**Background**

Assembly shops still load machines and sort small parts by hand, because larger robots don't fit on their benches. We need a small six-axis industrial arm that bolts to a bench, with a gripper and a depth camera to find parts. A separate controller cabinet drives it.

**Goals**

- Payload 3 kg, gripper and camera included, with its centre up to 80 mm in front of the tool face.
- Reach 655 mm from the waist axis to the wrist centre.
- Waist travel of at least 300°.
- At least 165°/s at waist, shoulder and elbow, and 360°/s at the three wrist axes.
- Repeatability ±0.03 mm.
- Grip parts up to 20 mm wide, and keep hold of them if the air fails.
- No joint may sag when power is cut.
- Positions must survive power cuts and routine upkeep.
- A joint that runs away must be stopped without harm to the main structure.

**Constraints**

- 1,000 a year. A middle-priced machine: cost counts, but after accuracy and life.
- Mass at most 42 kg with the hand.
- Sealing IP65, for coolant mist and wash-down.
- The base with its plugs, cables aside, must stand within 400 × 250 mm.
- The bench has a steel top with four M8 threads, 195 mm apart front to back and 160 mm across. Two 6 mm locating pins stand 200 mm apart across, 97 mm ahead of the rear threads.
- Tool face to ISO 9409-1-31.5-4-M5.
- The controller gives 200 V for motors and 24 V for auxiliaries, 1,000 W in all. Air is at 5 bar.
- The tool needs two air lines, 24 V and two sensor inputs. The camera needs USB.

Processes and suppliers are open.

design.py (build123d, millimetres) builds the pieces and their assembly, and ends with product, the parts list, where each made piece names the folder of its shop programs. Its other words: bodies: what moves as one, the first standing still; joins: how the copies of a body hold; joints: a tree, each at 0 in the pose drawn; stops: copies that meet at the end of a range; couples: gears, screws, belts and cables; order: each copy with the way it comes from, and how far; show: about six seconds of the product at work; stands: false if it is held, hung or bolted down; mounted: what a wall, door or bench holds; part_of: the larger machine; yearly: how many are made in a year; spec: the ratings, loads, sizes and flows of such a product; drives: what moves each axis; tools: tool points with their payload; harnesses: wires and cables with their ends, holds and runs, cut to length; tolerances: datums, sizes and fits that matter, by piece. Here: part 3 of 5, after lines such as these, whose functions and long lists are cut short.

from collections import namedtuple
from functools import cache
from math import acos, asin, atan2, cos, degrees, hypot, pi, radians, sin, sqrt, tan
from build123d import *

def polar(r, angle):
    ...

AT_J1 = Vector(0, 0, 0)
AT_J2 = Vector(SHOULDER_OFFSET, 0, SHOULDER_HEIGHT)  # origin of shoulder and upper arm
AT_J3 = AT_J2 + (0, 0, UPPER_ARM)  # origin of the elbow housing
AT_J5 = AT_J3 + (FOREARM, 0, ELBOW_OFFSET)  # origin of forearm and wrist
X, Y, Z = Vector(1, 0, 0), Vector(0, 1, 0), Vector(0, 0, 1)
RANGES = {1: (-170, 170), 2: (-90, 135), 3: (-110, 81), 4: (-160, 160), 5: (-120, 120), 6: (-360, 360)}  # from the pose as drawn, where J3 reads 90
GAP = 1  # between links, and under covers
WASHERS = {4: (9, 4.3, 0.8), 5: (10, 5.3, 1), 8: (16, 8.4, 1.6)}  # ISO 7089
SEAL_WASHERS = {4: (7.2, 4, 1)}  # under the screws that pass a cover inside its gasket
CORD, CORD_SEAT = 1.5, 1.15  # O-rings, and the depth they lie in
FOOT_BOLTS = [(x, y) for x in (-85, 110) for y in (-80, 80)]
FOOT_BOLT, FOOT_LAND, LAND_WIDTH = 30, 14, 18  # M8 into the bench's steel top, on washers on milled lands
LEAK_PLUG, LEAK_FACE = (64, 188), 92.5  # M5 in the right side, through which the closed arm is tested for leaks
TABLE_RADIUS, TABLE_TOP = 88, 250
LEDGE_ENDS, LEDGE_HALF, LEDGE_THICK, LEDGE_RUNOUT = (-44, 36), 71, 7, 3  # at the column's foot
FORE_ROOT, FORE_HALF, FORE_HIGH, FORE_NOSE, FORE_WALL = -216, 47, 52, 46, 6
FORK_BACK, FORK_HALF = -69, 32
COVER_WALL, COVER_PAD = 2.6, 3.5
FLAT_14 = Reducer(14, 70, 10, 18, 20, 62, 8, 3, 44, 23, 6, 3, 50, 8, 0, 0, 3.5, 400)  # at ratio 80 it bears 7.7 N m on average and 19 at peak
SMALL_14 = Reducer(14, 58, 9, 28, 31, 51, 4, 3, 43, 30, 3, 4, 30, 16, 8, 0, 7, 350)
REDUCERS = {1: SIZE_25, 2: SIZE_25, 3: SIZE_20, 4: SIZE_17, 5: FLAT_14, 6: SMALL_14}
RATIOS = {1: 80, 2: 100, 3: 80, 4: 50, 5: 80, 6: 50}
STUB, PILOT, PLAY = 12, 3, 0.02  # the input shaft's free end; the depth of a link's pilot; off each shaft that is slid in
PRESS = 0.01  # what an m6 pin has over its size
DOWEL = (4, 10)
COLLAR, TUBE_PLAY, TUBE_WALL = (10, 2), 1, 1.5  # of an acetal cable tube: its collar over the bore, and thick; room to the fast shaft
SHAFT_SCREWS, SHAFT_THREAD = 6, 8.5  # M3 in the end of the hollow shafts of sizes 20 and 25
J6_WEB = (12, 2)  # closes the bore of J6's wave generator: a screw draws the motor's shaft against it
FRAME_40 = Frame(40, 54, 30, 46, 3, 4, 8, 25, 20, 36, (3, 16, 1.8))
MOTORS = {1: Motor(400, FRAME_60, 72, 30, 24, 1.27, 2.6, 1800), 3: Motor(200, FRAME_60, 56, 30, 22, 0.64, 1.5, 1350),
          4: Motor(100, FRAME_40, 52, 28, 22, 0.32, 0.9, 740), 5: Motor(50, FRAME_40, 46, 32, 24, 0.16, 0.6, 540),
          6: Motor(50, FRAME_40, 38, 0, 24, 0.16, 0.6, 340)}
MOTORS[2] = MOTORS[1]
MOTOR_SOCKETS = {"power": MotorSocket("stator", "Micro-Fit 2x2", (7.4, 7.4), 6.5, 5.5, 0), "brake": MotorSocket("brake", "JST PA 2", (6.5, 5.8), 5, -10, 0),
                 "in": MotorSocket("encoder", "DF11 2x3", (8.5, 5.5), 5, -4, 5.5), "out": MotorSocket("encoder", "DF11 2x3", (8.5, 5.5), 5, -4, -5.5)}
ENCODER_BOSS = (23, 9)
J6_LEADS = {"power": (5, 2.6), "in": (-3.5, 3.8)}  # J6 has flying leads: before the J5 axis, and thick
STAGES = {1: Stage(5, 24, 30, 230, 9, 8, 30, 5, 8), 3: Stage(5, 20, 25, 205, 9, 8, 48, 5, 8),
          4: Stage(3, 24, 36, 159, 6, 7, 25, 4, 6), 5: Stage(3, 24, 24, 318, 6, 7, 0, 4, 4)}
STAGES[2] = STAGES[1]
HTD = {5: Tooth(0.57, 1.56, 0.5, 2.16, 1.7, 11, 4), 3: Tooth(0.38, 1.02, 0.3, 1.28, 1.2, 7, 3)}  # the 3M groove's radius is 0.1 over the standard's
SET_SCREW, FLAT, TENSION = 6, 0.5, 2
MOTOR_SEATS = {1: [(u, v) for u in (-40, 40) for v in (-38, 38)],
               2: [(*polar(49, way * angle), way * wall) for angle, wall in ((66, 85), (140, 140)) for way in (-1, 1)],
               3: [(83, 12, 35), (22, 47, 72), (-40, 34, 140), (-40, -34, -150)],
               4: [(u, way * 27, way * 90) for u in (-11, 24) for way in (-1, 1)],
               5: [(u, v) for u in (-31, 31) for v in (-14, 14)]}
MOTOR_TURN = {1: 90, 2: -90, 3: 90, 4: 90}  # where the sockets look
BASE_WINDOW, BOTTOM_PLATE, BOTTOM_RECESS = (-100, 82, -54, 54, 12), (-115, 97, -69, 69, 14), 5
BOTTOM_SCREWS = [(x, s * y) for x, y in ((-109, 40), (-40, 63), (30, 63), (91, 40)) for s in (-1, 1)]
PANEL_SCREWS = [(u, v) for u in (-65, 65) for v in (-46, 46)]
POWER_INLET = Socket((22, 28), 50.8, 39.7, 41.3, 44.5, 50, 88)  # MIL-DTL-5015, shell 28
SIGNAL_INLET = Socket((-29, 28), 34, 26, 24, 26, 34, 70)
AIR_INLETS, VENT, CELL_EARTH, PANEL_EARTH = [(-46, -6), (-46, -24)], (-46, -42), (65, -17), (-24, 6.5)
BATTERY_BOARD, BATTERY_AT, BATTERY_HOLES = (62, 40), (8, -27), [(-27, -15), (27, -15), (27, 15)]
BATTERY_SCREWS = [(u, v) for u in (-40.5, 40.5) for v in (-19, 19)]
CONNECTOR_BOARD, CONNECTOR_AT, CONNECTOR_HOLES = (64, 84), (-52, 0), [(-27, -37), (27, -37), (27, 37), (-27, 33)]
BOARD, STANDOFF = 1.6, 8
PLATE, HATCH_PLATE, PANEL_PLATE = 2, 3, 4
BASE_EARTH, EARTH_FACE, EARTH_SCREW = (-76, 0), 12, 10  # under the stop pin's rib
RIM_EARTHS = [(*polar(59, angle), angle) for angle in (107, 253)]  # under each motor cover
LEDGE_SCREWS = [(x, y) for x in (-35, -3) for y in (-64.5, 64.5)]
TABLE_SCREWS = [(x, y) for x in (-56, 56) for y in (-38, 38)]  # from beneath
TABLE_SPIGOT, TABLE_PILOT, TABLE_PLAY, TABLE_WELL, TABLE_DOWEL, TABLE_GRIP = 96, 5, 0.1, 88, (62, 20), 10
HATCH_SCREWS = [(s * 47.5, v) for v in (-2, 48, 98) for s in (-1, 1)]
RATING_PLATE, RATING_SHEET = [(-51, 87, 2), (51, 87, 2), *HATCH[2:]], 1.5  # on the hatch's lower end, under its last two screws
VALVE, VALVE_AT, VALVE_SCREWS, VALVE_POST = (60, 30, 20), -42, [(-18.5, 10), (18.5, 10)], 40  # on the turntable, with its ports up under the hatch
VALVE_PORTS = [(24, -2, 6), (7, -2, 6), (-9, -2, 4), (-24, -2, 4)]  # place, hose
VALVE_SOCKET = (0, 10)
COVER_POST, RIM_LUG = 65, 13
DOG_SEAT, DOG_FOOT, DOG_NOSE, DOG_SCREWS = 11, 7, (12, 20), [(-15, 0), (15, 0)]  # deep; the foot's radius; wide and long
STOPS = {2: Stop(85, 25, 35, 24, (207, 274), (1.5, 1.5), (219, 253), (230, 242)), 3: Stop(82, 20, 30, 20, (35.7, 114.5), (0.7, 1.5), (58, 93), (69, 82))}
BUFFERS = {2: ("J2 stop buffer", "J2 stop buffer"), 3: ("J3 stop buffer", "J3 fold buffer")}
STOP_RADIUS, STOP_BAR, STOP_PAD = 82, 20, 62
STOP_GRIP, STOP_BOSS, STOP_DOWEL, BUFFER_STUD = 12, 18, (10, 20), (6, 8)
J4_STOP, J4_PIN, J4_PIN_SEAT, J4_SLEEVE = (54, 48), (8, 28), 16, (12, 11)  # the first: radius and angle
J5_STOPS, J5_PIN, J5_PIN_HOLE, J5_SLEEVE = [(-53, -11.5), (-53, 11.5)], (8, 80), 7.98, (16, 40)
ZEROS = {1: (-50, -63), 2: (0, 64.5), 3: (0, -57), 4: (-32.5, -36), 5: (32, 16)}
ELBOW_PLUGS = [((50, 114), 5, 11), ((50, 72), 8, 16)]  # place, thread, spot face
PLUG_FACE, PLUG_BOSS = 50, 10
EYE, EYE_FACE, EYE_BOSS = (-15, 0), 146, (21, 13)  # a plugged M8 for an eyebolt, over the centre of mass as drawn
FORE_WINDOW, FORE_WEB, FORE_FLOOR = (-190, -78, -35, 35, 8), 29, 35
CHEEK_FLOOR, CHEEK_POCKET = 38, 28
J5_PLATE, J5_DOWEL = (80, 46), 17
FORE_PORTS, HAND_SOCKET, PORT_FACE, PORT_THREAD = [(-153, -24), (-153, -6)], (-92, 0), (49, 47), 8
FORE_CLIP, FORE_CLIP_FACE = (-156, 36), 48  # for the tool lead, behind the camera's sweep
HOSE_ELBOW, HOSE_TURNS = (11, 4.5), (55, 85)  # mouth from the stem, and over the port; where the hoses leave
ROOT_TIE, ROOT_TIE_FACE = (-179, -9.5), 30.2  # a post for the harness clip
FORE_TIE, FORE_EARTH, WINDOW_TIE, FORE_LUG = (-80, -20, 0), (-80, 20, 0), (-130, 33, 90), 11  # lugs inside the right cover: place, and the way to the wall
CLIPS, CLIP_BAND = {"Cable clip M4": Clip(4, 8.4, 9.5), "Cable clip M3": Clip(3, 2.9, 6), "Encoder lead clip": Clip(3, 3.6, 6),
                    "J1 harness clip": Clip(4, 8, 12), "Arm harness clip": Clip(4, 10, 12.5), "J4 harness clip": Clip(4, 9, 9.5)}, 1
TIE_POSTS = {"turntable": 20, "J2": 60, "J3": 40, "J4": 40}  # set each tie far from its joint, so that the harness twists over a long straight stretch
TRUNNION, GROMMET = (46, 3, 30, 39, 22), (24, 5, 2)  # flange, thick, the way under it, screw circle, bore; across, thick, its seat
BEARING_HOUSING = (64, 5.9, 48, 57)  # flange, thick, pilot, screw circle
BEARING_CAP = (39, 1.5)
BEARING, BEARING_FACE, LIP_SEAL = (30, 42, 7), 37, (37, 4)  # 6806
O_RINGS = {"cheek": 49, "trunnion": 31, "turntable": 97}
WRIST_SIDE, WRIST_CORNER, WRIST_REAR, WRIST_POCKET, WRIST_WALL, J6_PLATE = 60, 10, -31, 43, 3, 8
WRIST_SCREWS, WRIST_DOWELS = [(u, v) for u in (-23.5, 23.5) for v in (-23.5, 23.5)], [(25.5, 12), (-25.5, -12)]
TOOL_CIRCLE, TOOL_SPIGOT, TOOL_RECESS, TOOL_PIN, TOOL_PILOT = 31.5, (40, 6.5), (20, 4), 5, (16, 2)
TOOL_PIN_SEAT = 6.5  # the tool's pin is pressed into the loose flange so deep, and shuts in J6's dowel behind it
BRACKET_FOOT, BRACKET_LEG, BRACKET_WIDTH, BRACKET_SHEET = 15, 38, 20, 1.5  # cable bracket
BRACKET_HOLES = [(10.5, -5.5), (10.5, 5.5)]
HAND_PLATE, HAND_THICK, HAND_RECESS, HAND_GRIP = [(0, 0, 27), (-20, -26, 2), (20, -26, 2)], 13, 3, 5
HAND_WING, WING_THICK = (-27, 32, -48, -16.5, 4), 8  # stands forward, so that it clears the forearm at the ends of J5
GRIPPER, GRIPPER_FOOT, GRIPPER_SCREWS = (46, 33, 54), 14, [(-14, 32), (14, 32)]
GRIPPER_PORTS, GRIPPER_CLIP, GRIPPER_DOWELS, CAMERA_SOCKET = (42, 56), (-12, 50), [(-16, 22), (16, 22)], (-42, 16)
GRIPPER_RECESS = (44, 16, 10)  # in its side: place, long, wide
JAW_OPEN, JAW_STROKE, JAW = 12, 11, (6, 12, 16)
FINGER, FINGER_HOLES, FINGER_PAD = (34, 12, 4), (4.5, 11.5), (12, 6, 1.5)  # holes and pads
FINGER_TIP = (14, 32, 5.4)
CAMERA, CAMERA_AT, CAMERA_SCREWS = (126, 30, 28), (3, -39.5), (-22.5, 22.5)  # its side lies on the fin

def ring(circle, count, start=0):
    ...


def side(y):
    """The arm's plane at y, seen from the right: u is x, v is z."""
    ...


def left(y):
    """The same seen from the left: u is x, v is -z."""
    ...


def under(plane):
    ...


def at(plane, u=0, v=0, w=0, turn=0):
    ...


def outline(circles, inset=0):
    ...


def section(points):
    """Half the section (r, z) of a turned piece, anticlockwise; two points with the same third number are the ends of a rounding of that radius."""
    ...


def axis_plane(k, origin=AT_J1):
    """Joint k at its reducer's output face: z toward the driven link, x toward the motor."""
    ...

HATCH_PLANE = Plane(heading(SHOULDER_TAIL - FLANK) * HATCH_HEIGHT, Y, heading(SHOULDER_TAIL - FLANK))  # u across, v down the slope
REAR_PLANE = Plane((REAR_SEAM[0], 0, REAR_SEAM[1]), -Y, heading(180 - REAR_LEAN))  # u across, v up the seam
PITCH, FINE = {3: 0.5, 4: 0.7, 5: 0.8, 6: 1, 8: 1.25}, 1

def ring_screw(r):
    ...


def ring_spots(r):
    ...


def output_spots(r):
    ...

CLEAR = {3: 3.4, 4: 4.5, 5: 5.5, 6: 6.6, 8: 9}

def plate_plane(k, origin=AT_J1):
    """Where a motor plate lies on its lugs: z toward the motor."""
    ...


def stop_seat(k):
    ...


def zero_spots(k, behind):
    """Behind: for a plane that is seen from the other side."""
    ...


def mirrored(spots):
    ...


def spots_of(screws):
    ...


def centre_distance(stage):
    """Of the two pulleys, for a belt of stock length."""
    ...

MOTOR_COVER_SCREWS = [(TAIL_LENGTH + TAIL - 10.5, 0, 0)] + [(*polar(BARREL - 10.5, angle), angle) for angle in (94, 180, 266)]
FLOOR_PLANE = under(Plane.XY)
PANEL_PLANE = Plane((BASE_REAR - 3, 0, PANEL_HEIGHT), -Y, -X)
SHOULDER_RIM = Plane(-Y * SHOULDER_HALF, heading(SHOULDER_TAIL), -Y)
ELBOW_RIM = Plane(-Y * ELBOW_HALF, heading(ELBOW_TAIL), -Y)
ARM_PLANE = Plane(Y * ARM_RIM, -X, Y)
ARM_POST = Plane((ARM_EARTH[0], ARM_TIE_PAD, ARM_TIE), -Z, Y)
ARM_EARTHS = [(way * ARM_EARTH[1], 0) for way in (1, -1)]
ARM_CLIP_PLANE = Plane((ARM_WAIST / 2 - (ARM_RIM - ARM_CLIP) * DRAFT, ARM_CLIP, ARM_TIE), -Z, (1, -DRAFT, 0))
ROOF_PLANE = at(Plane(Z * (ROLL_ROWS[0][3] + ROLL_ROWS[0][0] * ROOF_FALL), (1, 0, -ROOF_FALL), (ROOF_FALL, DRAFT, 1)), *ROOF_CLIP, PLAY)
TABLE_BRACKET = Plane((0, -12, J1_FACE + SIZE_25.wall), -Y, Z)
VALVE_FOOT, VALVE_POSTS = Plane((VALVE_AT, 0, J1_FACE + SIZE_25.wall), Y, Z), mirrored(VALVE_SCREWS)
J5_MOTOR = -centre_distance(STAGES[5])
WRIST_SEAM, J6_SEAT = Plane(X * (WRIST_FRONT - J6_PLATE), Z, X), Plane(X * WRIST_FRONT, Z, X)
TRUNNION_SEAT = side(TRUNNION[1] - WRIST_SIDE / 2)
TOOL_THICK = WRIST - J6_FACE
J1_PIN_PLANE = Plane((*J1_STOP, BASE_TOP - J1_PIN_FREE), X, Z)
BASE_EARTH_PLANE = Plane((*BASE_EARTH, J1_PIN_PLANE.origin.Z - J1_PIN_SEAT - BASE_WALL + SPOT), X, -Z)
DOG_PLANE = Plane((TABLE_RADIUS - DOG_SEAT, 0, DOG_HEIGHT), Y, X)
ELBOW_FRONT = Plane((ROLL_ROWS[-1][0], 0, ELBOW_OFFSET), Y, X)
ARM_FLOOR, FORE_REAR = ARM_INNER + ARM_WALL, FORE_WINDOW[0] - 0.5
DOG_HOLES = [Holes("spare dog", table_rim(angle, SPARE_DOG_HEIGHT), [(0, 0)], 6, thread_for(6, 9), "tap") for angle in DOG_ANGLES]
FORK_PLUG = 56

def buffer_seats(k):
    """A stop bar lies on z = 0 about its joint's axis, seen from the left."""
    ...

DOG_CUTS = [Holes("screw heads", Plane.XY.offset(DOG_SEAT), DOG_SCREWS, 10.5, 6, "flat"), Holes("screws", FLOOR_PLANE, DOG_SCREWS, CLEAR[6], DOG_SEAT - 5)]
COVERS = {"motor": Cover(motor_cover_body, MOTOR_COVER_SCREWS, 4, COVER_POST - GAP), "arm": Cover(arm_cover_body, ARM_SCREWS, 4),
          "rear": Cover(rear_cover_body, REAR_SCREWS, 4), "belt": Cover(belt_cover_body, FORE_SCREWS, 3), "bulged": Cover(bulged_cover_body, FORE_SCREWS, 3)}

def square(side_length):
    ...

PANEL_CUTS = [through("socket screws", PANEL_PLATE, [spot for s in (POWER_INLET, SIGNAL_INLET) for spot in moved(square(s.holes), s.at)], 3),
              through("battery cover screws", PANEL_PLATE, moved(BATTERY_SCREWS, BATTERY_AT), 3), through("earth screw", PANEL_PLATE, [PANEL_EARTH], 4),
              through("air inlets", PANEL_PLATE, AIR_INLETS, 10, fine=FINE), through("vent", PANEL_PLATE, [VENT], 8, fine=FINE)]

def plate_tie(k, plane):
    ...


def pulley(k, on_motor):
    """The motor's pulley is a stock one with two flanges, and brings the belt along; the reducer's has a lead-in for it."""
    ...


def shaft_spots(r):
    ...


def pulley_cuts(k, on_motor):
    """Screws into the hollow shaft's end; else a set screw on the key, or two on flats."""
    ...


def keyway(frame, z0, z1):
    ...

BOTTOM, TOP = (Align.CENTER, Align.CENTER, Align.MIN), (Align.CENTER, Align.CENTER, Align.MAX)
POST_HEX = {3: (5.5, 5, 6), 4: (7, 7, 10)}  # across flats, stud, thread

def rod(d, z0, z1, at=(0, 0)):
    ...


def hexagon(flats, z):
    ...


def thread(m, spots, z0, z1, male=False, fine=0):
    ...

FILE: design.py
def make_stop_buffer(k):
    with BuildPart() as buffer:
        Cylinder(STOPS[k].buffer / 2, STOPS[k].length, align=BOTTOM)
        fillet(buffer.edges().sort_by(Axis.Z)[-1], 2)
        Cylinder(BUFFER_STUD[0] / 2, BUFFER_STUD[1], align=TOP)
    return buffer.part


def make_key(frame, less=0):
    """In its place in the motor's shaft; less narrows it to the shaft's P9 keyway."""
    wide, length, deep = frame.key
    with BuildPart() as key:
        with BuildSketch(Plane((frame.shaft / 2 - deep, 0, frame.shaft_length - 2 - length / 2), Z, X)):
            SlotOverall(length, wide - less)
        extrude(amount=wide)
    return key.part


def make_post(m, length):
    flats, stud, deep = POST_HEX[m]
    with BuildPart() as post:
        extrude(hexagon(flats, 0), length)
        Cylinder(m / 2, stud, align=TOP)
        add(rod(m, length - deep, length), mode=Mode.SUBTRACT)
    return post.part


def flats(d, z0, z1, start=0):
    """Two flats on a shaft, a quarter turn apart, for a pulley's set screws."""
    with BuildPart() as cut:
        with Locations((0, 0, z0)):
            with PolarLocations(d / 2 - FLAT + 1, 2, start, 180):
                Box(2, d * 0.6, z1 - z0, align=BOTTOM)
    return cut.part


def mesh_depth(r):
    """Where, from the output face, the output member ends inside the housing."""
    return r.seat - 4


def output_threads(r):
    return thread(r.out_m, output_spots(r), 0, -8.5)


def shaft_threads(k):
    r = REDUCERS[k]
    return thread(3, shaft_spots(r), -r.length - STUB, SHAFT_THREAD - r.length - STUB) if k < 4 else []


def output_dowel(k):
    """Its size and place. It is h8 and slides into the H7 hole, so that no press loads the reducer's bearing; the driven link shuts it in."""
    return (TOOL_PIN, (TOOL_CIRCLE / 2, 0)) if k == 6 else (DOWEL[0], (J5_DOWEL if k == 5 else REDUCERS[k].out_circle / 2, 0))


J6_SHAFT_END = FRAME_40.shaft_length - SMALL_14.seat - J6_PLATE  # from the output face
J6_SHAFT_THREADS = thread(3, [(0, 0)], FRAME_40.shaft_length, FRAME_40.shaft_length - 7.5)


def tapped(threads):
    return [Solid.make_cylinder(t["d"] / 2, (Vector(t["to"]) - Vector(t["from"])).length, Plane(Vector(t["from"]), z_dir=Vector(t["to"]) - Vector(t["from"]))) for t in threads]


def make_reducer_housing(k):
    """The crossed roller bearing's outer ring with the fixed spline and the sealed input cover."""
    r = REDUCERS[k]
    outer, cover, race, shaft = (r.d - PLAY) / 2, (r.cover - PLAY) / 2, r.out / 2 + 0.03, r.shaft / 2 + 0.03
    with BuildPart() as housing:
        revolve(section([(race, -r.top), (outer, -r.top), (outer, -r.seat), (cover, -r.seat), (cover, 0.5 - r.length), (cover - 0.5, -r.length), (shaft, -r.length), (shaft, -mesh_depth(r) - 0.5),
                         (race, -mesh_depth(r) - 0.5), *[(race + dr, -r.top - dz) for dr, dz in ((0, 3.5), (1.5, 2), (0, 0.5))]]), Axis.Z)
        add([rod(CLEAR[r.m], -r.seat, 0, spot) for spot in ring_spots(r)], mode=Mode.SUBTRACT)
    return housing.part


def wave_radius(r):
    return min(r.size * 1.22, r.out / 2 - 4)


def make_reducer_output(k):
    """The bearing's inner ring with the output spline."""
    r = REDUCERS[k]
    outer, wave, deep, hole = (r.out - PLAY) / 2, wave_radius(r) + 0.3, mesh_depth(r), {5: 0, 6: J6_WEB[0] / 2 + 0.5}.get(k, r.bore / 2)
    mouth = [(hole, -COLLAR[1]), (hole + COLLAR[0] / 2, -COLLAR[1]), (hole + COLLAR[0] / 2, 0)] if k < 5 else [(hole, 0)]
    pin, spot = output_dowel(k)
    with BuildPart() as output:
        revolve(section([*mouth, (outer - 0.5, 0), (outer, -0.5), *[(outer + dr, -r.top - dz) for dr, dz in ((0, 0.5), (1.5, 2), (0, 3.5))], (outer, -deep), (wave, -deep), (wave, -9.5), (hole, -9.5)]), Axis.Z)
        add([*tapped(output_threads(r)), rod(pin, -DOWEL[1] / 2, 0, spot)], mode=Mode.SUBTRACT)
        if k == 6:
            add(rod(TOOL_PILOT[0], -TOOL_PILOT[1] - 0.5, 0), mode=Mode.SUBTRACT)
    return output.part


def make_wave_generator(k):
    r = REDUCERS[k]
    end = {5: -r.length - STUB - 2, 6: -r.length}.get(k, -r.length - STUB)
    with BuildPart() as wave:
        add(rod(2 * wave_radius(r), -mesh_depth(r), min(8 - mesh_depth(r), -10)))
        add(rod(r.shaft - PLAY, end, -10))
        if k in (4, 5):
            add(flats(r.shaft, end, -r.length - 1, 0 if k == 5 else -90), mode=Mode.SUBTRACT)
        if k < 5:
            add([rod(r.bore, end, 0), *tapped(shaft_threads(k))], mode=Mode.SUBTRACT)
        if k == 6:
            add(rod(J6_WEB[0], J6_SHAFT_END, J6_SHAFT_END + J6_WEB[1]))
            add([rod(r.bore, end, J6_SHAFT_END), rod(CLEAR[3], end, 0), keyway(FRAME_40, end, J6_SHAFT_END - 1)], mode=Mode.SUBTRACT)
    return wave.part


def make_face_seal(k):
    r = REDUCERS[k].d / 2
    with BuildPart() as seal:
        revolve(section([(r + 1, -4), (r + 4.05, -4), (r + 4.05, -0.6), (r + 2.6, -0.6), (r + 3.9, GAP + 0.5), (r + 2.8, GAP + 0.5), (r + 1, -0.6)]), Axis.Z)
    return seal.part


def motor_section(frame, relief=True):
    with BuildSketch() as sketch:
        Rectangle(frame.side, frame.side)
        Circle(frame.diagonal / 2, mode=Mode.INTERSECT)
        with PolarLocations(frame.circle / 2 + (4 if relief else 0), 4, 45):
            if relief:
                SlotCenterToCenter(8, 2 * frame.m + 0.5, mode=Mode.SUBTRACT)
    return sketch.sketch

def motor_socket(k, name):
    """Its mouth, on the motor's side."""
    motor, socket = MOTORS[k], MOTOR_SOCKETS[name]
    across, z = (0, J6_LEADS[name][0] - WRIST_SEAM.origin.X) if k == 6 else (socket.across, socket.along - motor.stator - motor.brake * (socket.section == "encoder"))
    return Plane((motor.frame.side / 2, across, z), Y, X)


def socket_mouths(k, *names):
    with BuildPart() as mouths:
        for name in names:
            with BuildSketch(motor_socket(k, name)):
                Circle(J6_LEADS[name][1] / 2) if k == 6 else Rectangle(*MOTOR_SOCKETS[name].mouth)
            extrude(amount=-1 if k == 6 else -MOTOR_SOCKETS[name].deep)
    return mouths.part


def make_motor_stator(k):
    motor = MOTORS[k]
    frame = motor.frame
    with BuildPart() as stator:
        extrude(motor_section(frame), -motor.stator)
        extrude(motor_section(frame, False), -frame.flange)
        add(rod(frame.pilot - PLAY, 0, 2.5))
        add([rod(frame.rotor + 1, 11 - motor.stator, -5), rod(frame.shaft + 0.04, -motor.stator, 3)], mode=Mode.SUBTRACT)
        add([rod(frame.m if k == 6 else CLEAR[frame.m], -frame.flange, 0, spot) for spot in ring(frame.circle, 4, 45)], mode=Mode.SUBTRACT)
        add(socket_mouths(k, "power"), mode=Mode.SUBTRACT)
    return stator.part


def make_motor_rotor(k):
    motor = MOTORS[k]
    frame = motor.frame
    with BuildPart() as rotor:
        add([rod(frame.shaft - PLAY, -motor.stator - motor.brake - 10, frame.shaft_length), rod(frame.rotor, 11.2 - motor.stator, -5.2)])
        add([make_key(frame, 2 * PRESS), *tapped(J6_SHAFT_THREADS * (k == 6))], mode=Mode.SUBTRACT)
    return rotor.part


def make_motor_brake(k):
    motor = MOTORS[k]
    with BuildPart() as brake:
        extrude(Plane.XY.offset(-motor.stator) * motor_section(motor.frame), -motor.brake)
        add([rod(motor.frame.shaft + 1, -motor.stator - motor.brake, 0), socket_mouths(k, "brake")], mode=Mode.SUBTRACT)
    return brake.part


def make_motor_encoder(k):
    motor = MOTORS[k]
    frame, top = motor.frame, -motor.stator - motor.brake
    with BuildPart() as encoder:
        add(rod(frame.cap, top - motor.encoder, top))
        fillet(encoder.edges().sort_by(Axis.Z)[0], 3)
        with Locations((frame.side / 4, 0, top)):
            Box(frame.side / 2, *ENCODER_BOSS, align=TOP)
        add([rod(frame.shaft + 1, top - 11, top), socket_mouths(k, "in", *["out"] * (k < 6))], mode=Mode.SUBTRACT)
    return encoder.part


def make_belt(k):
    # its back without the teeth that lie in the pulleys' grooves
    stage = STAGES[k]
    wheels = [(0, 0, pulley(k, False).tip / 2), (centre_distance(stage), 0, pulley(k, True).tip / 2)]
    with BuildPart() as belt:
        with BuildSketch():
            add(outline(wheels, -HTD[stage.pitch].back))
            add(outline(wheels), mode=Mode.SUBTRACT)
        extrude(amount=stage.width / 2, both=True)
    return belt.part


def make_inlet(s):
    """A round multi-pole socket with a square flange, solder cups behind."""
    with BuildPart() as socket:
        with BuildSketch():
            RectangleRounded(s.flange, s.flange, 4)
            with Locations(*square(s.holes)):
                Circle(CLEAR[3] / 2, mode=Mode.SUBTRACT)
        extrude(amount=3)
        add([rod(s.shell, 0, 20), rod(s.back, -12, 0)])
    return socket.part


def make_inlet_plug(s):
    r, nut = s.shell / 2, s.nut / 2
    with BuildPart() as plug:
        revolve(section([(0, 20), (r, 20), (r, 8), (nut - 1, 8), (nut, 9), (nut, 29), (nut - 1, 30), (r, 30), (r, s.length - 26), (r * 0.6, s.length - 16), (r * 0.75, s.length - 16), (r * 0.75, s.length - 2), (r * 0.6, s.length), (0, s.length)]), Axis.Z)
        add([rod(3, 11, 31, spot) for spot in ring(s.nut + 1, 12)], mode=Mode.SUBTRACT)
    return plug.part


def make_port(m, bore, floor=-PORT_THREAD, shank=PORT_THREAD):
    """A push-in bulkhead union, a sensor feed-through or a vent, screwed in from outside."""
    with BuildPart() as port:
        extrude(hexagon(m + 2, 0), 4)
        add([rod(m, 0, 8), rod(m, -shank, 0)])
        add(rod(bore, floor, 8), mode=Mode.SUBTRACT)
    return port.part


def make_port_plug(d):
    with BuildPart() as plug:
        add([rod(d + 0.05, -7, 0), rod(d + 2, 0, 1.5)])
    return plug.part


def make_socket_cap():
    with BuildPart() as cap:
        add(rod(10, -3.5, 1.5))
        chamfer(cap.edges().sort_by(Axis.Z)[-1], 0.5)
        add(rod(8, -3.5, 0), mode=Mode.SUBTRACT)
    return cap.part


def make_wrist_grommet():
    with BuildPart() as grommet:
        Cylinder(GROMMET[0] / 2 + 0.2, GROMMET[1], align=BOTTOM)
        add([rod(d, 0, GROMMET[1], (u, 0)) for u, d in J6_LEADS.values()], mode=Mode.SUBTRACT)
    return grommet.part


def make_cable_clip(name):
    m, bundle, reach = CLIPS[name]
    with BuildPart() as clip:
        with BuildSketch(Plane.YZ):
            with Locations((-m, 0)):
                Rectangle(m + reach, 2 * CLIP_BAND, align=Align.MIN)
            with Locations((reach, bundle / 2 + CLIP_BAND)):
                Circle(bundle / 2 + CLIP_BAND)
                Circle(bundle / 2, mode=Mode.SUBTRACT)
        extrude(amount=m, both=True)
        Hole(CLEAR[m] / 2)
    return clip.part


def make_hose_elbow():
    """Its stem goes into a push-in union, and the hose leaves along x."""
    with BuildPart() as elbow:
        add([rod(4.05, -7, 0), rod(7, 0, HOSE_ELBOW[1])])
        with BuildSketch(Plane.YZ.offset(-4)), Locations((0, HOSE_ELBOW[1])):
            Circle(4)
        extrude(amount=HOSE_ELBOW[0] + 4)
        with Locations(Location((HOSE_ELBOW[0], 0, HOSE_ELBOW[1]), (0, 90, 0))):
            Hole(2, 8)
    return elbow.part


def make_silencer():
    with BuildPart() as silencer:
        add([rod(6.05, -7, 0), rod(10, 0, 14)])
        chamfer(silencer.edges().sort_by(Axis.Z)[-1], 1)
    return silencer.part


def make_fork_plug():
    """Its flange and barb hold it in a cored hole that may be a millimetre off; it is bedded in sealant."""
    r = FORK_PLUG / 2
    with BuildPart() as plug:
        revolve(section([(r - 4, -2.5), (r - 0.5, -2.5), (r + 1.2, -0.3), (r + 0.6, 0), (r + 0.6, FORE_WALL), (r + 2, FORE_WALL), (r + 2, FORE_WALL + 1.5), (0, FORE_WALL + 1.5), (0, FORE_WALL - 2), (r - 4, FORE_WALL - 2)]), Axis.Z)
    return plug.part


def make_finger_pad():
    with BuildPart() as pad:
        Box(*FINGER_PAD, align=BOTTOM)
    return pad.part


def make_valve():
    with BuildPart() as valve:
        Box(*VALVE, align=TOP)
        fillet(valve.edges().filter_by(Axis.Z), 4)
        add([rod(CLEAR[3], -VALVE[2], 0, spot) for spot in VALVE_SCREWS] + [rod(d, -VALVE[2], 10 - VALVE[2], (u, v)) for u, v, d in VALVE_PORTS], mode=Mode.SUBTRACT)
        with Locations((*VALVE_SOCKET, -VALVE[2])):
            Box(6.2, 4.9, 5, align=BOTTOM, mode=Mode.SUBTRACT)  # JST PH, 2 poles
    return valve.part


GRIPPER_TOP = GRIPPER_FOOT + GRIPPER[2]
RACK, PINION = (-JAW_OPEN + 6, JAW_OPEN + JAW[0]), 6  # each jaw's rack, open; the pinion between them
GRIPPER_THREADS = [{"male": False, "d": 4, "pitch": PITCH[4], "from": [GRIPPER_CLIP[0], GRIPPER[1] / 2, GRIPPER_CLIP[1]], "to": [GRIPPER_CLIP[0], GRIPPER[1] / 2 - 9, GRIPPER_CLIP[1]]}]


def make_gripper_body():
    with BuildPart() as body:
        with Locations((0, 0, GRIPPER_FOOT)):
            Box(*GRIPPER, align=BOTTOM)
        chamfer(body.edges().filter_by(Axis.Z), 2)
        for angle in (0, 180):
            add(Rot(0, 0, angle) * jaw_solid(JAW_STROKE, 0.04), mode=Mode.SUBTRACT)
        add([make_gripper_pinion(0.06), *tapped(GRIPPER_THREADS)], mode=Mode.SUBTRACT)
        with BuildSketch(Plane((0, GRIPPER[1] / 2, GRIPPER_RECESS[0]), Z, Y)):
            SlotOverall(*GRIPPER_RECESS[1:])
        extrude(amount=-2, mode=Mode.SUBTRACT)
        with Locations(*[Location((u, 0, w), (90, 0, 0)) for u, w in GRIPPER_SCREWS]):
            Hole(CLEAR[4] / 2)
        with Locations(*[Location((u, -GRIPPER[1] / 2, w), (90, 0, 0)) for u, w in GRIPPER_DOWELS]):
            Hole(DOWEL[0] / 2 + PLAY, DOWEL[1] / 2 + 0.5)
        with Locations(*[Location((-GRIPPER[0] / 2, 0, w), (0, -90, 0)) for w in GRIPPER_PORTS]):
            Hole(2, 8)
    return body.part


def make_gripper_pinion(play=0):
    return rod(PINION - 0.1 + play, GRIPPER_TOP - 20 - play, GRIPPER_TOP - 7.5 + play)


def jaw_solid(stroke=0, play=0):
    """A jaw with its rack; with the stroke, the way it runs in."""
    corner = (Align.MAX, Align.MIN, Align.MIN)
    with BuildPart() as jaw:
        with Locations((RACK[1], -JAW[1] / 2 - play, GRIPPER_TOP - 6 - play)):
            Box(JAW[0] + stroke, JAW[1] + 2 * play, JAW[2] + 7, align=corner)
        with Locations((RACK[1], PINION / 2 - play, GRIPPER_TOP - 13 - play)):
            Box(RACK[1] - RACK[0] + stroke, 7 + 2 * play, 6 + 2 * play, align=corner)
            Box(JAW[0] + stroke, (JAW[1] - PINION) / 2 + 2 * play, 8, align=corner)
    return jaw.part


JAW_THREADS = [{"male": False, "d": 3, "pitch": 0.5, "from": [RACK[1], 0, GRIPPER_TOP + 1 + w], "to": [JAW_OPEN, 0, GRIPPER_TOP + 1 + w]} for w in FINGER_HOLES]


def make_gripper_jaw():
    with BuildPart() as jaw:
        add(jaw_solid())
        add(tapped(JAW_THREADS), mode=Mode.SUBTRACT)
    return jaw.part


CAMERA_THREADS = thread(4, [(u, 0) for u in CAMERA_SCREWS], 0, 8)


def make_camera():
    with BuildPart() as camera:
        with BuildSketch():
            SlotOverall(*CAMERA[:2])
        extrude(amount=CAMERA[2])
        fillet(camera.edges().group_by(Axis.Z)[-1], 3)
        add(tapped(CAMERA_THREADS) + [rod(d, CAMERA[2] - 1.5, CAMERA[2], (u, 0)) for u, d in ((-42, 12), (-12, 9), (14, 12), (42, 12))], mode=Mode.SUBTRACT)
        with Locations((CAMERA_SOCKET[0], CAMERA[1] / 2, CAMERA_SOCKET[1])):
            Box(8.4, 13.2, 2.7, mode=Mode.SUBTRACT)  # USB-C
    return camera.part


# ---------------------------------------------------------------- where each copy sits, in the order of assembly

LINKS = ["base", "shoulder", "upper arm", "elbow", "forearm", "wrist", "flange"]
PLACES, BODIES, JOINS = {}, {link: [] for link in LINKS}, []
CARRIER = {k: LINKS[k if k == 3 else k - 1] for k in RANGES}  # the link that a drive sits in
DRIVEN = {k: LINKS[k - 1 if k == 3 else k] for k in RANGES}
JOINTS, COUPLES, DRIVES, BRACKETS, MOTOR_PLANES = [], [], [], {}, {}
SHARED = {1: "J1 and J2", 2: "J1 and J2", 3: "J3", 4: "J4", 5: "J5"}
RATINGS = {1: (82, 178, 250), 2: (87, 204, 187), 3: (44, 96, 250), 4: (16, 44, 412), 5: (6.5, 18, 412), 6: (3.9, 12, 660)}  # N m rated and peak, the lesser of reducer and geared motor; degrees a second


def fit(piece, body, *places):
    """Places copies of a piece on a body, and gives their names."""
    known = PLACES.setdefault(piece, [])
    names = [f"{piece}-{len(known) + n + 1}" for n in range(len(places))]
    known += [place.location if isinstance(place, Plane) else place for place in places]
    BODIES.setdefault(body, []).extend(names)
    return names


def shifted(plane, origin):
    return Plane(plane.origin + origin, plane.x_dir, plane.z_dir)


def put(names, way, travel):
    return {"put": names, "from": way, "travel": travel}


def each(piece, body, plane, spots=((0, 0),), travel=20, onto=None, join="press"):
    """The step that brings in copies square to a plane."""
    names = fit(piece, body, *[at(plane, *spot) for spot in spots])
    JOINS.extend([name, onto, join] for name in names if onto)
    return put(names, plane.z_dir, travel)


def screws(m, length, body, plane, spots=((0, 0),), head="Cap", lock="thread lock"):
    return each(f"{head} screw M{m}x{length}, {lock}", body, plane, spots, length + 4)


def washered(m, length, body, plane, spots, sealed=False, **words):
    """Screws on plain or sealing washers."""
    name, thick = (f"Seal washer M{m}", SEAL_WASHERS[m][2]) if sealed else (f"Washer M{m}", WASHERS[m][2])
    return [each(name, body, plane, spots, 5), screws(m, length, body, plane.offset(thick), spots, **words)]


def along(step, *path):
    return {"put": step["put"], "path": path}


def aside(name, steps, way, travel):
    return [{"group": name, "steps": steps}, put(["@" + name], way, travel)]


def reducer(k):
    """The unit, with the dowel in its output."""
    plane, (pin, spot) = axis_plane(k), output_dowel(k)
    names = fit(f"J{k} reducer housing", CARRIER[k], plane) + fit(f"J{k} reducer output", DRIVEN[k], plane) + fit(f"J{k} wave generator", f"J{k} input", plane)
    axis = Y if k == 5 else plane.z_dir
    JOINTS.append({"name": f"J{k}", "type": "hinge", "on": LINKS[k - 1], "moves": LINKS[k], "at": plane.origin, "axis": axis, "range": RANGES[k]})
    JOINTS.append({"name": f"J{k} input", "type": "hinge", "on": CARRIER[k], "moves": f"J{k} input", "at": plane.offset(-REDUCERS[k].seat).origin, "axis": axis})
    # the hollow units hold the flexspline and turn the ring, which adds one to the ratio
    COUPLES.append({"follows": f"J{k} input", "drive": f"J{k}", "ratio": (RATIOS[k] + (k < 5)) * (1 if k in (1, 2, 4) else -1), "between": [names[2], names[1]], "unit": True})
    return [put(names, plane.z_dir, 60), each(f"Slip dowel {pin}x10", DRIVEN[k], plane.offset(-DOWEL[1] / 2), [spot])]


def motor(k, plane):
    """The motor, with the key in its shaft."""
    link, rotor, shaft = CARRIER[k], *(("J6 input", Plane(plane.origin, Z, X)) if k == 6 else (f"J{k} rotor", plane))
    names = fit(f"J{k} motor stator", link, plane) + fit(f"J{k} motor rotor", rotor, shaft) + fit(f"J{k} motor encoder", link, plane)
    if MOTORS[k].brake:
        names += fit(f"J{k} motor brake", link, plane)
    if k < 6:
        JOINTS.append({"name": rotor, "type": "hinge", "on": link, "moves": rotor, "at": plane.origin, "axis": plane.z_dir})
    DRIVES.append({"joint": f"J{k}", "by": names[:2], **dict(zip(("rated", "peak", "speed"), RATINGS[k])), "brake": bool(MOTORS[k].brake)})
    MOTOR_PLANES[k] = plane
    key = each("Key {0}x{0}x{1}".format(*MOTORS[k].frame.key), rotor, shaft, travel=8, onto=names[1])
    return [put(names, -plane.z_dir, 100), {**key, "from": shaft.x_dir}]


def motor_on_plate(k, plane, seat):
    """The motor screwed to its plate; the steps, on the bench."""
    link, frame = CARRIER[k], MOTORS[k].frame
    return [*motor(k, plane), put(fit(f"J{k} motor plate", link, seat), plane.z_dir, 40),
            screws(frame.m, (frame.flange + STAGES[k].plate) // 2 * 2, link, under(plane.offset(-frame.flange)), ring(frame.circle, 4, 45))]


def pulley_name(k, on_motor):
    return f"{'J4 and J5' if k > 3 else SHARED[k]} motor pulley" if on_motor else f"{SHARED[k]} reducer pulley"


def pulley_on(k, on_motor, plane):
    p, body, (wide, _, deep) = pulley(k, on_motor), f"J{k} rotor" if on_motor else f"J{k} input", MOTORS[k].frame.key
    steps, cuts = [each(pulley_name(k, on_motor), body, plane, travel=30)], pulley_cuts(k, on_motor)
    if k < 4 and not on_motor:
        return steps + [screws(3, 35 if k == 3 else 16, body, plane.offset(p.hub + p.face), cuts[0].spots)]
    proud = (p.bore - p.hub_d) / 2 + (wide - deep if on_motor else -FLAT) + SET_SCREW
    return steps + [each(f"Set screw M{cut.d}, thread lock", body, Plane(plane.location * cut.plane.location).offset(proud), travel=16) for cut in cuts]


def belt_on(k, w, large, small):
    step = each(f"J{k} timing belt", CARRIER[k], under(axis_plane(k).offset(w)))
    COUPLES.append({"follows": f"J{k} rotor", "drive": f"J{k} input", "between": [small[0]["put"][0], large[0]["put"][0]], "belt": step["put"][0]})
    return {"put": step["put"], "in_place": "wound"} if k == 5 else along(step, axis_plane(k).x_dir * centre_distance(STAGES[k]), axis_plane(k).z_dir * 30)


def bracket_on(name, link, plane):
    seat = plane.offset(TIE_POSTS[name])
    steps = [each(f"Post M3x{TIE_POSTS[name]}", link, plane, BRACKET_HOLES), each("Cable bracket", link, seat), screws(3, 6, link, seat.offset(BRACKET_SHEET), BRACKET_HOLES)]
    BRACKETS[name] = steps[1]["put"][0], seat
    return steps


def clip_on(name, link, plane, piece="J1 harness clip", post=0):
    m = CLIPS[piece].m
    steps = [each(f"Post M{m}x{post}", link, plane)] if post else []
    steps += [each(piece, link, plane.offset(post)), screws(m, 10 if m == 4 else 6 if post else 8, link, plane.offset(post + 2 * CLIP_BAND))]
    BRACKETS[name] = steps[-2]["put"][0], plane.offset(post)
    return steps


def hollow_drive(k, housing):
    """Reducer, belt and motor of J1 to J4, with seal and cable tube."""
    r, stage, plane, seat, link = REDUCERS[k], STAGES[k], axis_plane(k), plate_plane(k), CARRIER[k]
    motor_plane = at(under(seat), centre_distance(stage), 0, -stage.plate, MOTOR_TURN[k])
    unit, large = reducer(k), pulley_on(k, False, under(plane.offset(-r.length - 1)))
    mounted, small = motor_on_plate(k, motor_plane, seat), pulley_on(k, True, motor_plane.offset(stage.plate + 1))
    belt = belt_on(k, 1 + stage.hub + HTD[stage.pitch].face / 2 - r.length - stage.gap, large, small)
    hold = (clip_on if k == 1 else bracket_on)(f"J{k}", link, plate_tie(k, seat))
    return [*aside(f"J{k} reducer", [*unit, *large, each(f"{SHARED[k]} cable tube", DRIVEN[k], plane, travel=110, onto=f"J{k} reducer output-1")], plane.z_dir, 110),
            screws(r.m, ring_screw(r), link, plane.offset(-r.top), ring_spots(r)),
            *aside(f"J{k} motor", [*mounted, *small, belt, *hold], -plane.z_dir, 190),
            *washered(stage.m, 4 * stage.m, link, seat.offset(stage.plate), spots_of(MOTOR_SEATS[k])),
            each(f"{SHARED[k]} face seal", link, plane.offset(-r.rim), onto=housing)]


def output_screws(k):
    r = REDUCERS[k]
    return screws(r.out_m, {5: 10, 6: 14}.get(k, 16), DRIVEN[k], axis_plane(k).offset(r.wall), output_spots(r))


def stop_bar(k, housing, origin):
    link, pad, (bolts, dowel) = CARRIER[k], shifted(left(STOP_PAD), origin), stop_seat(k)
    return [each("Dowel 10x20", link, pad.offset(-STOP_DOWEL[1] / 2), dowel.spots, onto=housing),
            *aside(f"J{k} stop", [each(f"J{k} stop bar", link, pad), *[each(name, link, Plane(pad.location * seat.location), travel=10) for name, seat in zip(BUFFERS[k], buffer_seats(k))]], Y, 40),
            screws(8, 25, link, pad.offset(STOP_GRIP), bolts.spots)]


def o_ring(name, link, face):
    return each(f"O-ring {O_RINGS[name]}x{CORD}", link, face.offset(-CORD_SEAT / 2), travel=40)


def earth_screw(length, link, plane):
    # drawn without its captive toothed washer and the lug under it, which take up 2 mm
    return screws(4, length, link, plane, head="Button", lock="toothed washer and thread seal")


def covered(piece, gasket, kind, link, plane):
    """The gasket is self-adhesive, and comes with its cover."""
    cover = COVERS[kind]
    pads, spots = plane.offset(GAP + cover.post + COVER_PAD), spots_of(cover.screws)
    shell = each(piece, link, plane.offset(GAP))
    foam = {**each(gasket, link, plane), "from": -plane.z_dir}
    fixing = washered(4, 10, link, pads, spots, True, lock="nylon patch") if cover.post else [screws(cover.m, 10 if cover.m == 3 else 12, link, pads, spots, lock="nylon patch")]
    return [*aside(f"{link} {kind} cover", [shell, foam], plane.z_dir, 110), *fixing]


def board_on(piece, sheet, plane, holes):
    """A board on standoffs, pressed in from the sheet's outer face, which is the plane."""
    standoffs = each("Standoff M3x8", "base", plane, holes, onto=sheet)
    return [{**standoffs, "from": -plane.z_dir}, each(piece, "base", plane.offset(STANDOFF)), screws(3, 6, "base", plane.offset(STANDOFF + BOARD), holes)]


# The base stands on an open jig until its bottom plate is on
ORDER = [put(fit("Base", "base", Location(AT_J1)), Z, 10),
         *hollow_drive(1, "Base-1"),
         each("Stop bush", "base", J1_PIN_PLANE), each("J1 stop pin", "base", J1_PIN_PLANE, travel=65, onto="Base-1")]

VALVE_PLANE = under(VALVE_FOOT.offset(VALVE_POST))
ORDER += [*aside("shoulder", [
    put(fit("Turntable", "shoulder", Location(AT_J1)), Z, 10),
    each("Dowel 4x10", "shoulder", Plane.XY.offset(TABLE_TOP - DOWEL[1] / 2), [TABLE_DOWEL], onto="Turntable-1"),
    *bracket_on("turntable", "shoulder", TABLE_BRACKET),
    each("Stop dog", "shoulder", DOG_PLANE), screws(6, 16, "shoulder", DOG_PLANE.offset(DOG_SEAT - DOG_CUTS[0].depth), DOG_SCREWS),
    *[each("Set screw M6, thread lock", "shoulder", hole.plane, travel=10) for hole in DOG_HOLES],
    each(f"Post M3x{VALVE_POST}", "shoulder", VALVE_FOOT, VALVE_POSTS), o_ring("turntable", "shoulder", Plane.XY.offset(TABLE_TOP + CORD_SEAT)),
    put(fit("Shoulder", "shoulder", Location(AT_J2)), Z, 60), screws(6, 16, "shoulder", Plane.XY.offset(TABLE_TOP + LEDGE_THICK), LEDGE_SCREWS),
    screws(6, 20, "shoulder", under(Plane.XY.offset(TABLE_TOP - TABLE_GRIP)), TABLE_SCREWS)], Z, 60),
    along(output_screws(1), Z * 200),
    along(each("Solenoid valve", "shoulder", VALVE_PLANE), Z * 8, X * 12, Z * 120), screws(3, 25, "shoulder", VALVE_FOOT.offset(VALVE_POST + VALVE[2]), VALVE_POSTS),
    *hollow_drive(2, "Shoulder-1"), *stop_bar(2, "Shoulder-1", AT_J2)]

ORDER += [*aside("upper arm", [
    put(fit("Upper arm", "upper arm", Location(AT_J2)), Y, 10),
    *[each("Gauge hole plug", "upper arm", shifted(left(ARM_FLOOR), origin), zero_spots(k, True), onto="Upper arm-1") for k, origin in ((2, AT_J2), (3, AT_J3))],
    *clip_on("upper arm", "upper arm", shifted(ARM_POST, AT_J2), "Arm harness clip", 25)], Y, 60), output_screws(2)]

ORDER += [*aside("elbow", [
    put(fit("Elbow housing", "elbow", Location(AT_J3)), Z, 10),
    *hollow_drive(4, "Elbow housing-1"), *hollow_drive(3, "Elbow housing-1"), *stop_bar(3, "Elbow housing-1", AT_J3),
    each("Dowel 8x28", "elbow", shifted(ELBOW_FRONT, AT_J3).offset(-J4_PIN_SEAT), [polar(*J4_STOP)], 40, "Elbow housing-1"),
    each("J4 stop sleeve", "elbow", shifted(ELBOW_FRONT, AT_J3), [polar(*J4_STOP)], onto="Dowel 8x28-1"),
    each("Set screw M8, thread seal", "elbow", shifted(Plane.XY.offset(EYE_FACE), AT_J3), [EYE]),
    *[screws(m, {5: 6, 8: 10}[m], "elbow", shifted(side(-PLUG_FACE), AT_J3), [spot], "Button") for spot, m, _ in ELBOW_PLUGS]], -Y, 60), output_screws(3)]

J5_MOTOR_PLANE = Plane(AT_J5 + (J5_MOTOR, FORE_FLOOR, 0), -X, Y)
J6_MOTOR_PLANE, J6_PLATE_PLANE = Plane(AT_J5 + WRIST_SEAM.origin, -Y, X), shifted(J6_SEAT, AT_J5)
TRUNNION_PLANE, CHEEK_PLANE, BEARING_PLANE = (shifted(plane, AT_J5) for plane in (TRUNNION_SEAT, side(-CHEEK_FLOOR), side(-BEARING_FACE)))
J5_SMALL = pulley_on(5, True, J5_MOTOR_PLANE.offset(7.5))
J5_LARGE = pulley_on(5, False, axis_plane(5).offset(-FLAT_14.length - STUB - 2))
J5_LARGE[0]["from"] = Y
PORT_PLANES = [shifted(Plane.XY.offset(z), AT_J5) for z in PORT_FACE]
ORDER += [put(fit("Forearm", "forearm", Location(AT_J5)), X, 60), output_screws(4),
          each("Gauge hole plug", "forearm", shifted(Plane.YZ.offset(FORE_REAR), AT_J5), [ZEROS[4]], onto="Forearm-1"),
          each("Gauge hole plug", "forearm", shifted(side(-FORE_HALF), AT_J5), [ZEROS[5]], onto="Forearm-1"),
          *clip_on("root", "forearm", at(shifted(side(ROOT_TIE_FACE), AT_J5), *ROOT_TIE), "J4 harness clip", 25),
          each("Air port 4", "forearm", PORT_PLANES[0], FORE_PORTS), each("Hand signal socket", "forearm", PORT_PLANES[1], [HAND_SOCKET]),
          each("Fork plug", "forearm", shifted(Plane.YZ.offset(FORK_BACK - FORE_WALL), AT_J5), travel=130, onto="Forearm-1", join="snap"),
          {**each("J5 stop sleeve", "forearm", shifted(side(J5_SLEEVE[1] / 2), AT_J5), J5_STOPS, 110), "from": X},
          each("Stop pin", "forearm", shifted(side(J5_PIN[1] / 2), AT_J5), J5_STOPS, 90, "Forearm-1"),
          *aside("wrist housing", [put(fit("Wrist housing", "wrist", Location(AT_J5)), X, 10),
                                   each("Dowel 4x10", "wrist", shifted(WRIST_SEAM, AT_J5).offset(-DOWEL[1] / 2), WRIST_DOWELS, onto="Wrist housing-1")], X, 90),
          o_ring("cheek", "forearm", shifted(left(CHEEK_FLOOR), AT_J5)), *aside("J5 reducer", reducer(5), Y, 60),
          screws(3, ring_screw(FLAT_14), "forearm", under(axis_plane(5).offset(-FLAT_14.seat)), ring_spots(FLAT_14)), output_screws(5),
          o_ring("trunnion", "wrist", TRUNNION_PLANE), each("Trunnion", "wrist", TRUNNION_PLANE, travel=40),
          screws(3, 8, "wrist", TRUNNION_PLANE.offset(TRUNNION[1]), ring(TRUNNION[3], 4, 45), "Button"), o_ring("cheek", "forearm", CHEEK_PLANE),
          *aside("J5 bearing", [each("Bearing housing", "forearm", CHEEK_PLANE), each("J5 lip seal", "forearm", under(BEARING_PLANE).offset(0.5), onto="Bearing housing-1"),
                                put(fit("Bearing outer ring", "forearm", BEARING_PLANE) + fit("Bearing inner ring", "wrist", BEARING_PLANE), -Y, 20)], -Y, 40),
          each("Bearing cap", "forearm", BEARING_PLANE.offset(BEARING[2])), screws(3, 12, "forearm", BEARING_PLANE.offset(BEARING[2] + BEARING_CAP[1]), ring(BEARING_HOUSING[3], 4, 45), "Button"),
          *aside("J6 drive", [*motor(6, J6_MOTOR_PLANE), put(fit("J6 motor plate", "wrist", Location(AT_J5)), X, 40),
                              screws(3, 8, "wrist", J6_PLATE_PLANE.offset(-3.5), ring(FRAME_40.circle, 4, 45)),
                              *reducer(6), screws(3, ring_screw(SMALL_14), "wrist", axis_plane(6).offset(-SMALL_14.top), ring_spots(SMALL_14)),
                              screws(3, 8, "J6 input", axis_plane(6).offset(J6_SHAFT_END + J6_WEB[1])),
                              *aside("tool flange", [each("Tool flange", "flange", axis_plane(6)),
                                                     each("Dowel 5x10", "flange", axis_plane(6).offset(TOOL_THICK - TOOL_PIN_SEAT), [(TOOL_CIRCLE / 2, 0)], onto="Tool flange-1")], X, 20),
                              output_screws(6)], X, 80),
          screws(4, 16, "wrist", J6_PLATE_PLANE, WRIST_SCREWS),
          each("Wrist grommet", "wrist", TRUNNION_PLANE.offset(GROMMET[2]), onto="Trunnion-1"),
          *clip_on("cheek", "forearm", at(CHEEK_PLANE, *FORE_TIE[:2]), "Cable clip M3", 10),
          *clip_on("window", "forearm", at(shifted(side(-FORE_HALF), AT_J5), *WINDOW_TIE[:2], turn=180), "Encoder lead clip"),
          *aside("J5 motor", motor_on_plate(5, J5_MOTOR_PLANE, J5_MOTOR_PLANE) + J5_SMALL, Y, 130),
          *J5_LARGE, belt_on(5, -FLAT_14.length - 5, J5_LARGE, J5_SMALL),
          *washered(4, 12, "forearm", J5_MOTOR_PLANE.offset(STAGES[5].plate), MOTOR_SEATS[5])]

JOINS += [["Bearing outer ring-1", "Bearing housing-1", "press"], *[[f"J5 stop sleeve-{n}", f"Stop pin-{n}", "press"] for n in (1, 2)]]

TOOL_PLANE = axis_plane(6).offset(TOOL_THICK)
CAMERA_PLANE = at(TOOL_PLANE, *CAMERA_AT, HAND_THICK + WING_THICK)
JAWS = {"upper jaw": TOOL_PLANE, "lower jaw": at(TOOL_PLANE, turn=180)}
FINGERS = {body: Plane(at(plane, RACK[1], 0, GRIPPER_TOP + 1).origin, X, plane.x_dir) for body, plane in JAWS.items()}
GRIPPER_SIDE = Plane(at(TOOL_PLANE, 0, GRIPPER[1] / 2).origin, Z, -Y)
PAD_SPOTS = [(FINGER[0] - FINGER_TIP[0] / 2, way * (FINGER_TIP[1] - FINGER_PAD[1] - 2) / 2) for way in (-1, 1)]
ORDER += [*aside("hand", [each("Hand bracket", "flange", TOOL_PLANE), each("Depth camera", "flange", CAMERA_PLANE),
                          screws(4, 10, "flange", under(CAMERA_PLANE.offset(-WING_THICK / 2)), [(u, 0) for u in CAMERA_SCREWS])], X, 40),
          screws(5, 12, "flange", TOOL_PLANE.offset(HAND_GRIP), ring(TOOL_CIRCLE, 4, 45)),
          each("Dowel 4x10", "flange", GRIPPER_SIDE.offset(-GRIPPER[1] - DOWEL[1] / 2), mirrored(GRIPPER_DOWELS), onto="Hand bracket-1"),
          put(fit("Gripper body", "flange", TOOL_PLANE) + fit("Gripper pinion", "pinion", TOOL_PLANE) + [name for body, plane in JAWS.items() for name in fit(f"Gripper {body}", body, plane)], -Y, 60),
          screws(4, 40, "flange", GRIPPER_SIDE, mirrored(GRIPPER_SCREWS)),
          *[step for n, (body, plane) in enumerate(FINGERS.items()) for step in (
              each("Finger", body, plane), screws(3, 8, body, plane.offset(FINGER[2]), [(u, 0) for u in FINGER_HOLES], "Button"),
              each("Finger pad", body, under(plane).offset(FINGER_TIP[2]), PAD_SPOTS, 5, f"Finger-{n + 1}", "glue"))]]
JOINTS += [{"name": body, "type": "slide", "on": "flange", "moves": body, "at": plane.origin, "axis": -plane.z_dir, "range": [0, JAW_STROKE]} for body, plane in FINGERS.items()]
JOINTS.append({"name": "pinion", "type": "hinge", "on": "flange", "moves": "pinion", "at": TOOL_PLANE.offset(GRIPPER_TOP - 15).origin, "axis": X})
COUPLES += [{"follows": "pinion", "drive": "upper jaw", "ratio": degrees(2 / PINION), "between": ["Gripper pinion-1", "Gripper upper jaw-1"], "unit": True},
            {"follows": "lower jaw", "drive": "pinion", "ratio": radians(PINION / 2), "between": ["Gripper lower jaw-1", "Gripper pinion-1"], "unit": True}]
DRIVES.append({"joint": "upper jaw", "by": ["Gripper body-1", "Gripper upper jaw-1"], "rated": 200, "peak": 240, "speed": 60})

PANEL_FACE = PANEL_PLANE.offset(PANEL_PLATE)

BATTERY_SEAT = at(PANEL_FACE, *BATTERY_AT)
RIMS = {"shoulder": shifted(SHOULDER_RIM, AT_J2), "elbow": shifted(ELBOW_RIM, AT_J3)}
# Link, and the face under the lug
EARTHS = {"panel earth": ("base", under(at(PANEL_PLANE, *PANEL_EARTH))), "base earth": ("base", BASE_EARTH_PLANE),
          **{f"{link} earth {way}": (link, at(plane, *spot[:2])) for link, plane, spots in (("shoulder", RIMS["shoulder"], RIM_EARTHS), ("upper arm", shifted(ARM_POST, AT_J2), ARM_EARTHS), ("elbow", RIMS["elbow"], RIM_EARTHS))
             for way, spot in zip(("in", "out"), spots)},
          "forearm earth": ("forearm", at(CHEEK_PLANE, *FORE_EARTH[:2]))}
BOTTOM_SEAT = FLOOR_PLANE.offset(-BOTTOM_RECESS)
HOSE_PLANES = [at(PORT_PLANES[0], *spot, 8, turn) for spot, turn in zip(FORE_PORTS, HOSE_TURNS)]
HATCH_SEAT = shifted(HATCH_PLANE, AT_J2)
ORDER += [*[each(f"Post M4x{COVER_POST}", link, rim, spots_of(MOTOR_COVER_SCREWS)) for link, rim in RIMS.items()],
          *[earth_screw(EARTH_SCREW, *place) for place in list(EARTHS.values())[2:]],
          each("Hatch gasket", "shoulder", HATCH_SEAT.offset(-GAP)), each("Shoulder hatch", "shoulder", HATCH_SEAT), screws(3, 8, "shoulder", HATCH_SEAT.offset(HATCH_PLATE), HATCH_SCREWS[:-2], "Button"),
          each("Rating plate", "shoulder", HATCH_SEAT.offset(HATCH_PLATE)), screws(3, 10, "shoulder", HATCH_SEAT.offset(HATCH_PLATE + RATING_SHEET), HATCH_SCREWS[-2:], "Button"),
          each("Panel gasket", "base", PANEL_PLANE.offset(-GAP)),
          *aside("panel", [each("Connector panel", "base", PANEL_PLANE),
                           each("Power socket", "base", PANEL_FACE, [POWER_INLET.at]), each("Signal socket", "base", PANEL_FACE, [SIGNAL_INLET.at]),
                           screws(3, 6, "base", PANEL_FACE.offset(3), PANEL_CUTS[0].spots), each("Air port 6", "base", PANEL_FACE, AIR_INLETS),
                           each("Vent", "base", PANEL_FACE, [VENT]), earth_screw(6, *EARTHS["panel earth"])], -X, 60),
          screws(4, 12, "base", PANEL_FACE, PANEL_SCREWS), earth_screw(12, "base", at(PANEL_FACE, *CELL_EARTH)), earth_screw(EARTH_SCREW, *EARTHS["base earth"]),
          each("Battery gasket", "base", BATTERY_SEAT.offset(-GAP)),
          *aside("battery", [each("Battery cover", "base", BATTERY_SEAT), *board_on("Battery board", "Battery cover-1", under(BATTERY_SEAT.offset(PLATE)), BATTERY_HOLES)], -X, 60),
          screws(3, 6, "base", BATTERY_SEAT.offset(PLATE), BATTERY_SCREWS),
          each("Bottom gasket", "base", BOTTOM_SEAT.offset(-GAP)),
          *aside("bottom", [each("Bottom plate", "base", BOTTOM_SEAT),
                            *board_on("Connector board", "Bottom plate-1", under(at(BOTTOM_SEAT, *CONNECTOR_AT, PLATE)), CONNECTOR_HOLES)], -Z, 45),
          screws(4, 10, "base", BOTTOM_SEAT.offset(PLATE), BOTTOM_SCREWS, "Button"),
          *[step for link, rim in RIMS.items() for step in covered("Motor cover", "Motor cover gasket", "motor", link, rim)],
          *covered("Upper arm cover", "Upper arm gasket", "arm", "upper arm", shifted(ARM_PLANE, AT_J2)),
          *covered("Elbow rear cover", "Rear cover gasket", "rear", "elbow", shifted(REAR_PLANE, AT_J3)),
          *covered("Forearm belt cover", "Forearm gasket", "belt", "forearm", shifted(left(FORE_HALF), AT_J5)),
          *covered("Forearm motor cover", "Forearm gasket", "bulged", "forearm", shifted(side(-FORE_HALF), AT_J5)),
          screws(5, 6, "base", side(-LEAK_FACE), [LEAK_PLUG], "Button"),
          *clip_on("gripper", "flange", at(GRIPPER_SIDE, GRIPPER_CLIP[0], -GRIPPER_CLIP[1], turn=180), "Cable clip M4"),
          *clip_on("on the forearm", "forearm", at(shifted(Plane.XY, AT_J5), *FORE_CLIP, FORE_CLIP_FACE, -90), "Cable clip M4"),
          *clip_on("on the elbow", "elbow", at(shifted(ROOF_PLANE, AT_J3), turn=25), "Cable clip M3"),
          *clip_on("on the arm", "upper arm", shifted(ARM_CLIP_PLANE, AT_J2), "Cable clip M3"),
          *[along(each(piece, "base", Plane.XY.offset(z), [spot for spot in FOOT_BOLTS if spot[1] * way > 0]), Z * 40, Y * 60 * way)
            for piece, z in (("Washer M8", FOOT_LAND), ("Foot bolt", FOOT_LAND + WASHERS[8][2])) for way in (-1, 1)],
          # the unions' collets grip the stems
          each("Exhaust silencer", "base", PANEL_FACE.offset(8), AIR_INLETS[1:], 10, "Air port 6-2"),
          *[each("Hose elbow", "forearm", plane, travel=10, onto=f"Air port 4-{n + 1}") for n, plane in enumerate(HOSE_PLANES)],
          each("Socket cap", "forearm", PORT_PLANES[1].offset(8), [HAND_SOCKET], 10),
          # the plugs' coupling nuts screw onto the sockets
          each("Power plug", "base", PANEL_FACE, [POWER_INLET.at], 40, "Power socket-1", "clamp"), each("Signal plug", "base", PANEL_FACE, [SIGNAL_INLET.at], 40, "Signal socket-1", "clamp")]


# ---------------------------------------------------------------- wiring

# Supply rails, all from the controller in its own cabinet, whose two-channel stop circuit cuts the motor and brake rails:
# - motors, 200 V three-phase, one amplifier each: J1 and J2 2.6 A (7.8 peak), J3 1.5 A, J4 0.9 A, J5 and J6 0.6 A; in 600 V plugs that carry nothing but phases and earth
# - brakes of J1 to J5, 24 V 0.3 A, one output each; by the same way, in plugs of their own
# - encoders, 5.1 V 0.1 A each, from the connector board's converter on the 24 V rail; the last one gets 4.9 V
# - encoder data: one RS-485 bus on a screened twisted pair, from encoder to encoder; J6's holds the terminator
# - encoder backup, 3.6 V 0.3 mA; battery board, battery lead, connector board, then along the bus
# - hand, 24 V 0.3 A behind a self-resetting fuse: two inputs at the forearm's socket, one output to the valve; connector board, waist, arm and forearm harness
# - air, 5 bar: supply and exhaust between panel and valve, two lines from the valve to the ports on the forearm, and on to the gripper in the tool lead
# - camera, 5 V 0.7 A over USB from its computer; tool lead, outside the arm
# - earth: each motor, the panel, the base and the shoulder have a pin of the power socket; AWG18 straps bridge J2, J3 and J4, and J6's core bonds the wrist
# Waist, arm and forearm harness part at plug pairs in the base and under the two motor covers. Each is finished on the bench, as its upper plugs pass the tubes.
# Across J1 to J4 the wires lie loose and greased, without a sleeve, so that each twists on its own; 180 to 235 mm of each run lie along the axis.


def phases(*joints):
    """What follows a slash tells the pins of one net apart."""
    return [net for k in joints for net in (f"J{k}_U", f"J{k}_V", f"J{k}_W", f"PE/J{k}")]


def brakes(*joints):
    return [net for k in joints for net in (f"J{k}_BRAKE", f"J{k}_BRAKE_RETURN")]


HAND_NETS, HAND_COLOURS = ["HAND_24V", "HAND_IN2", "GND", "HAND_IN1"], ("brown", "white", "blue", "black")  # M8, IEC 61076-2-104
VALVE_NETS, BATTERY_NETS, BUS_NETS = ["HAND_24V/valve", "VALVE"], ["BAT", "GND"], ["+5V", "GND", "DP", "DN", "BAT", "SCREEN"]
SIGNAL_CORES = [("+24V", "red"), ("GND", "black"), ("+24V", "orange"), ("GND", "brown"), ("DP", "blue"), ("DN", "violet"), ("HAND_IN1", "green"), ("HAND_IN2", "white"),
                ("VALVE", "yellow"), ("GND", "pink"), ("SCREEN", "grey")]
PINS = {"socket": brakes(1, 2, 3, 4, 5) + ["PE/panel", "PE/base", "PE/shoulder"] + sorted(phases(*RANGES), key=lambda net: "PE" not in net),  # from the middle outward
        "base arm": ["PE/shoulder", None] + phases(2, 3), "base wrist": phases(4, 5, 6), "base 24 V": brakes(2, 3, 4, 5),
        "shoulder arm": phases(3), "shoulder wrist": phases(4, 5, 6), "shoulder 24 V": brakes(3, 4, 5) + HAND_NETS,
        "elbow wrist": phases(5, 6), "elbow 24 V": brakes(5) + HAND_NETS, "forearm wrist": phases(6),
        "hand plug": HAND_NETS + VALVE_NETS, "coil": VALVE_NETS, "hand": HAND_NETS, "board": BUS_NETS, "backup": BATTERY_NETS, "cells": BATTERY_NETS,
        **{f"J{k} {name}": nets for k in MOTORS for name, nets in zip(MOTOR_SOCKETS, (phases(k), brakes(k), BUS_NETS, BUS_NETS))}}
TIE_HEIGHT = 28
LAID = f"Post M4x{COVER_POST}-8"
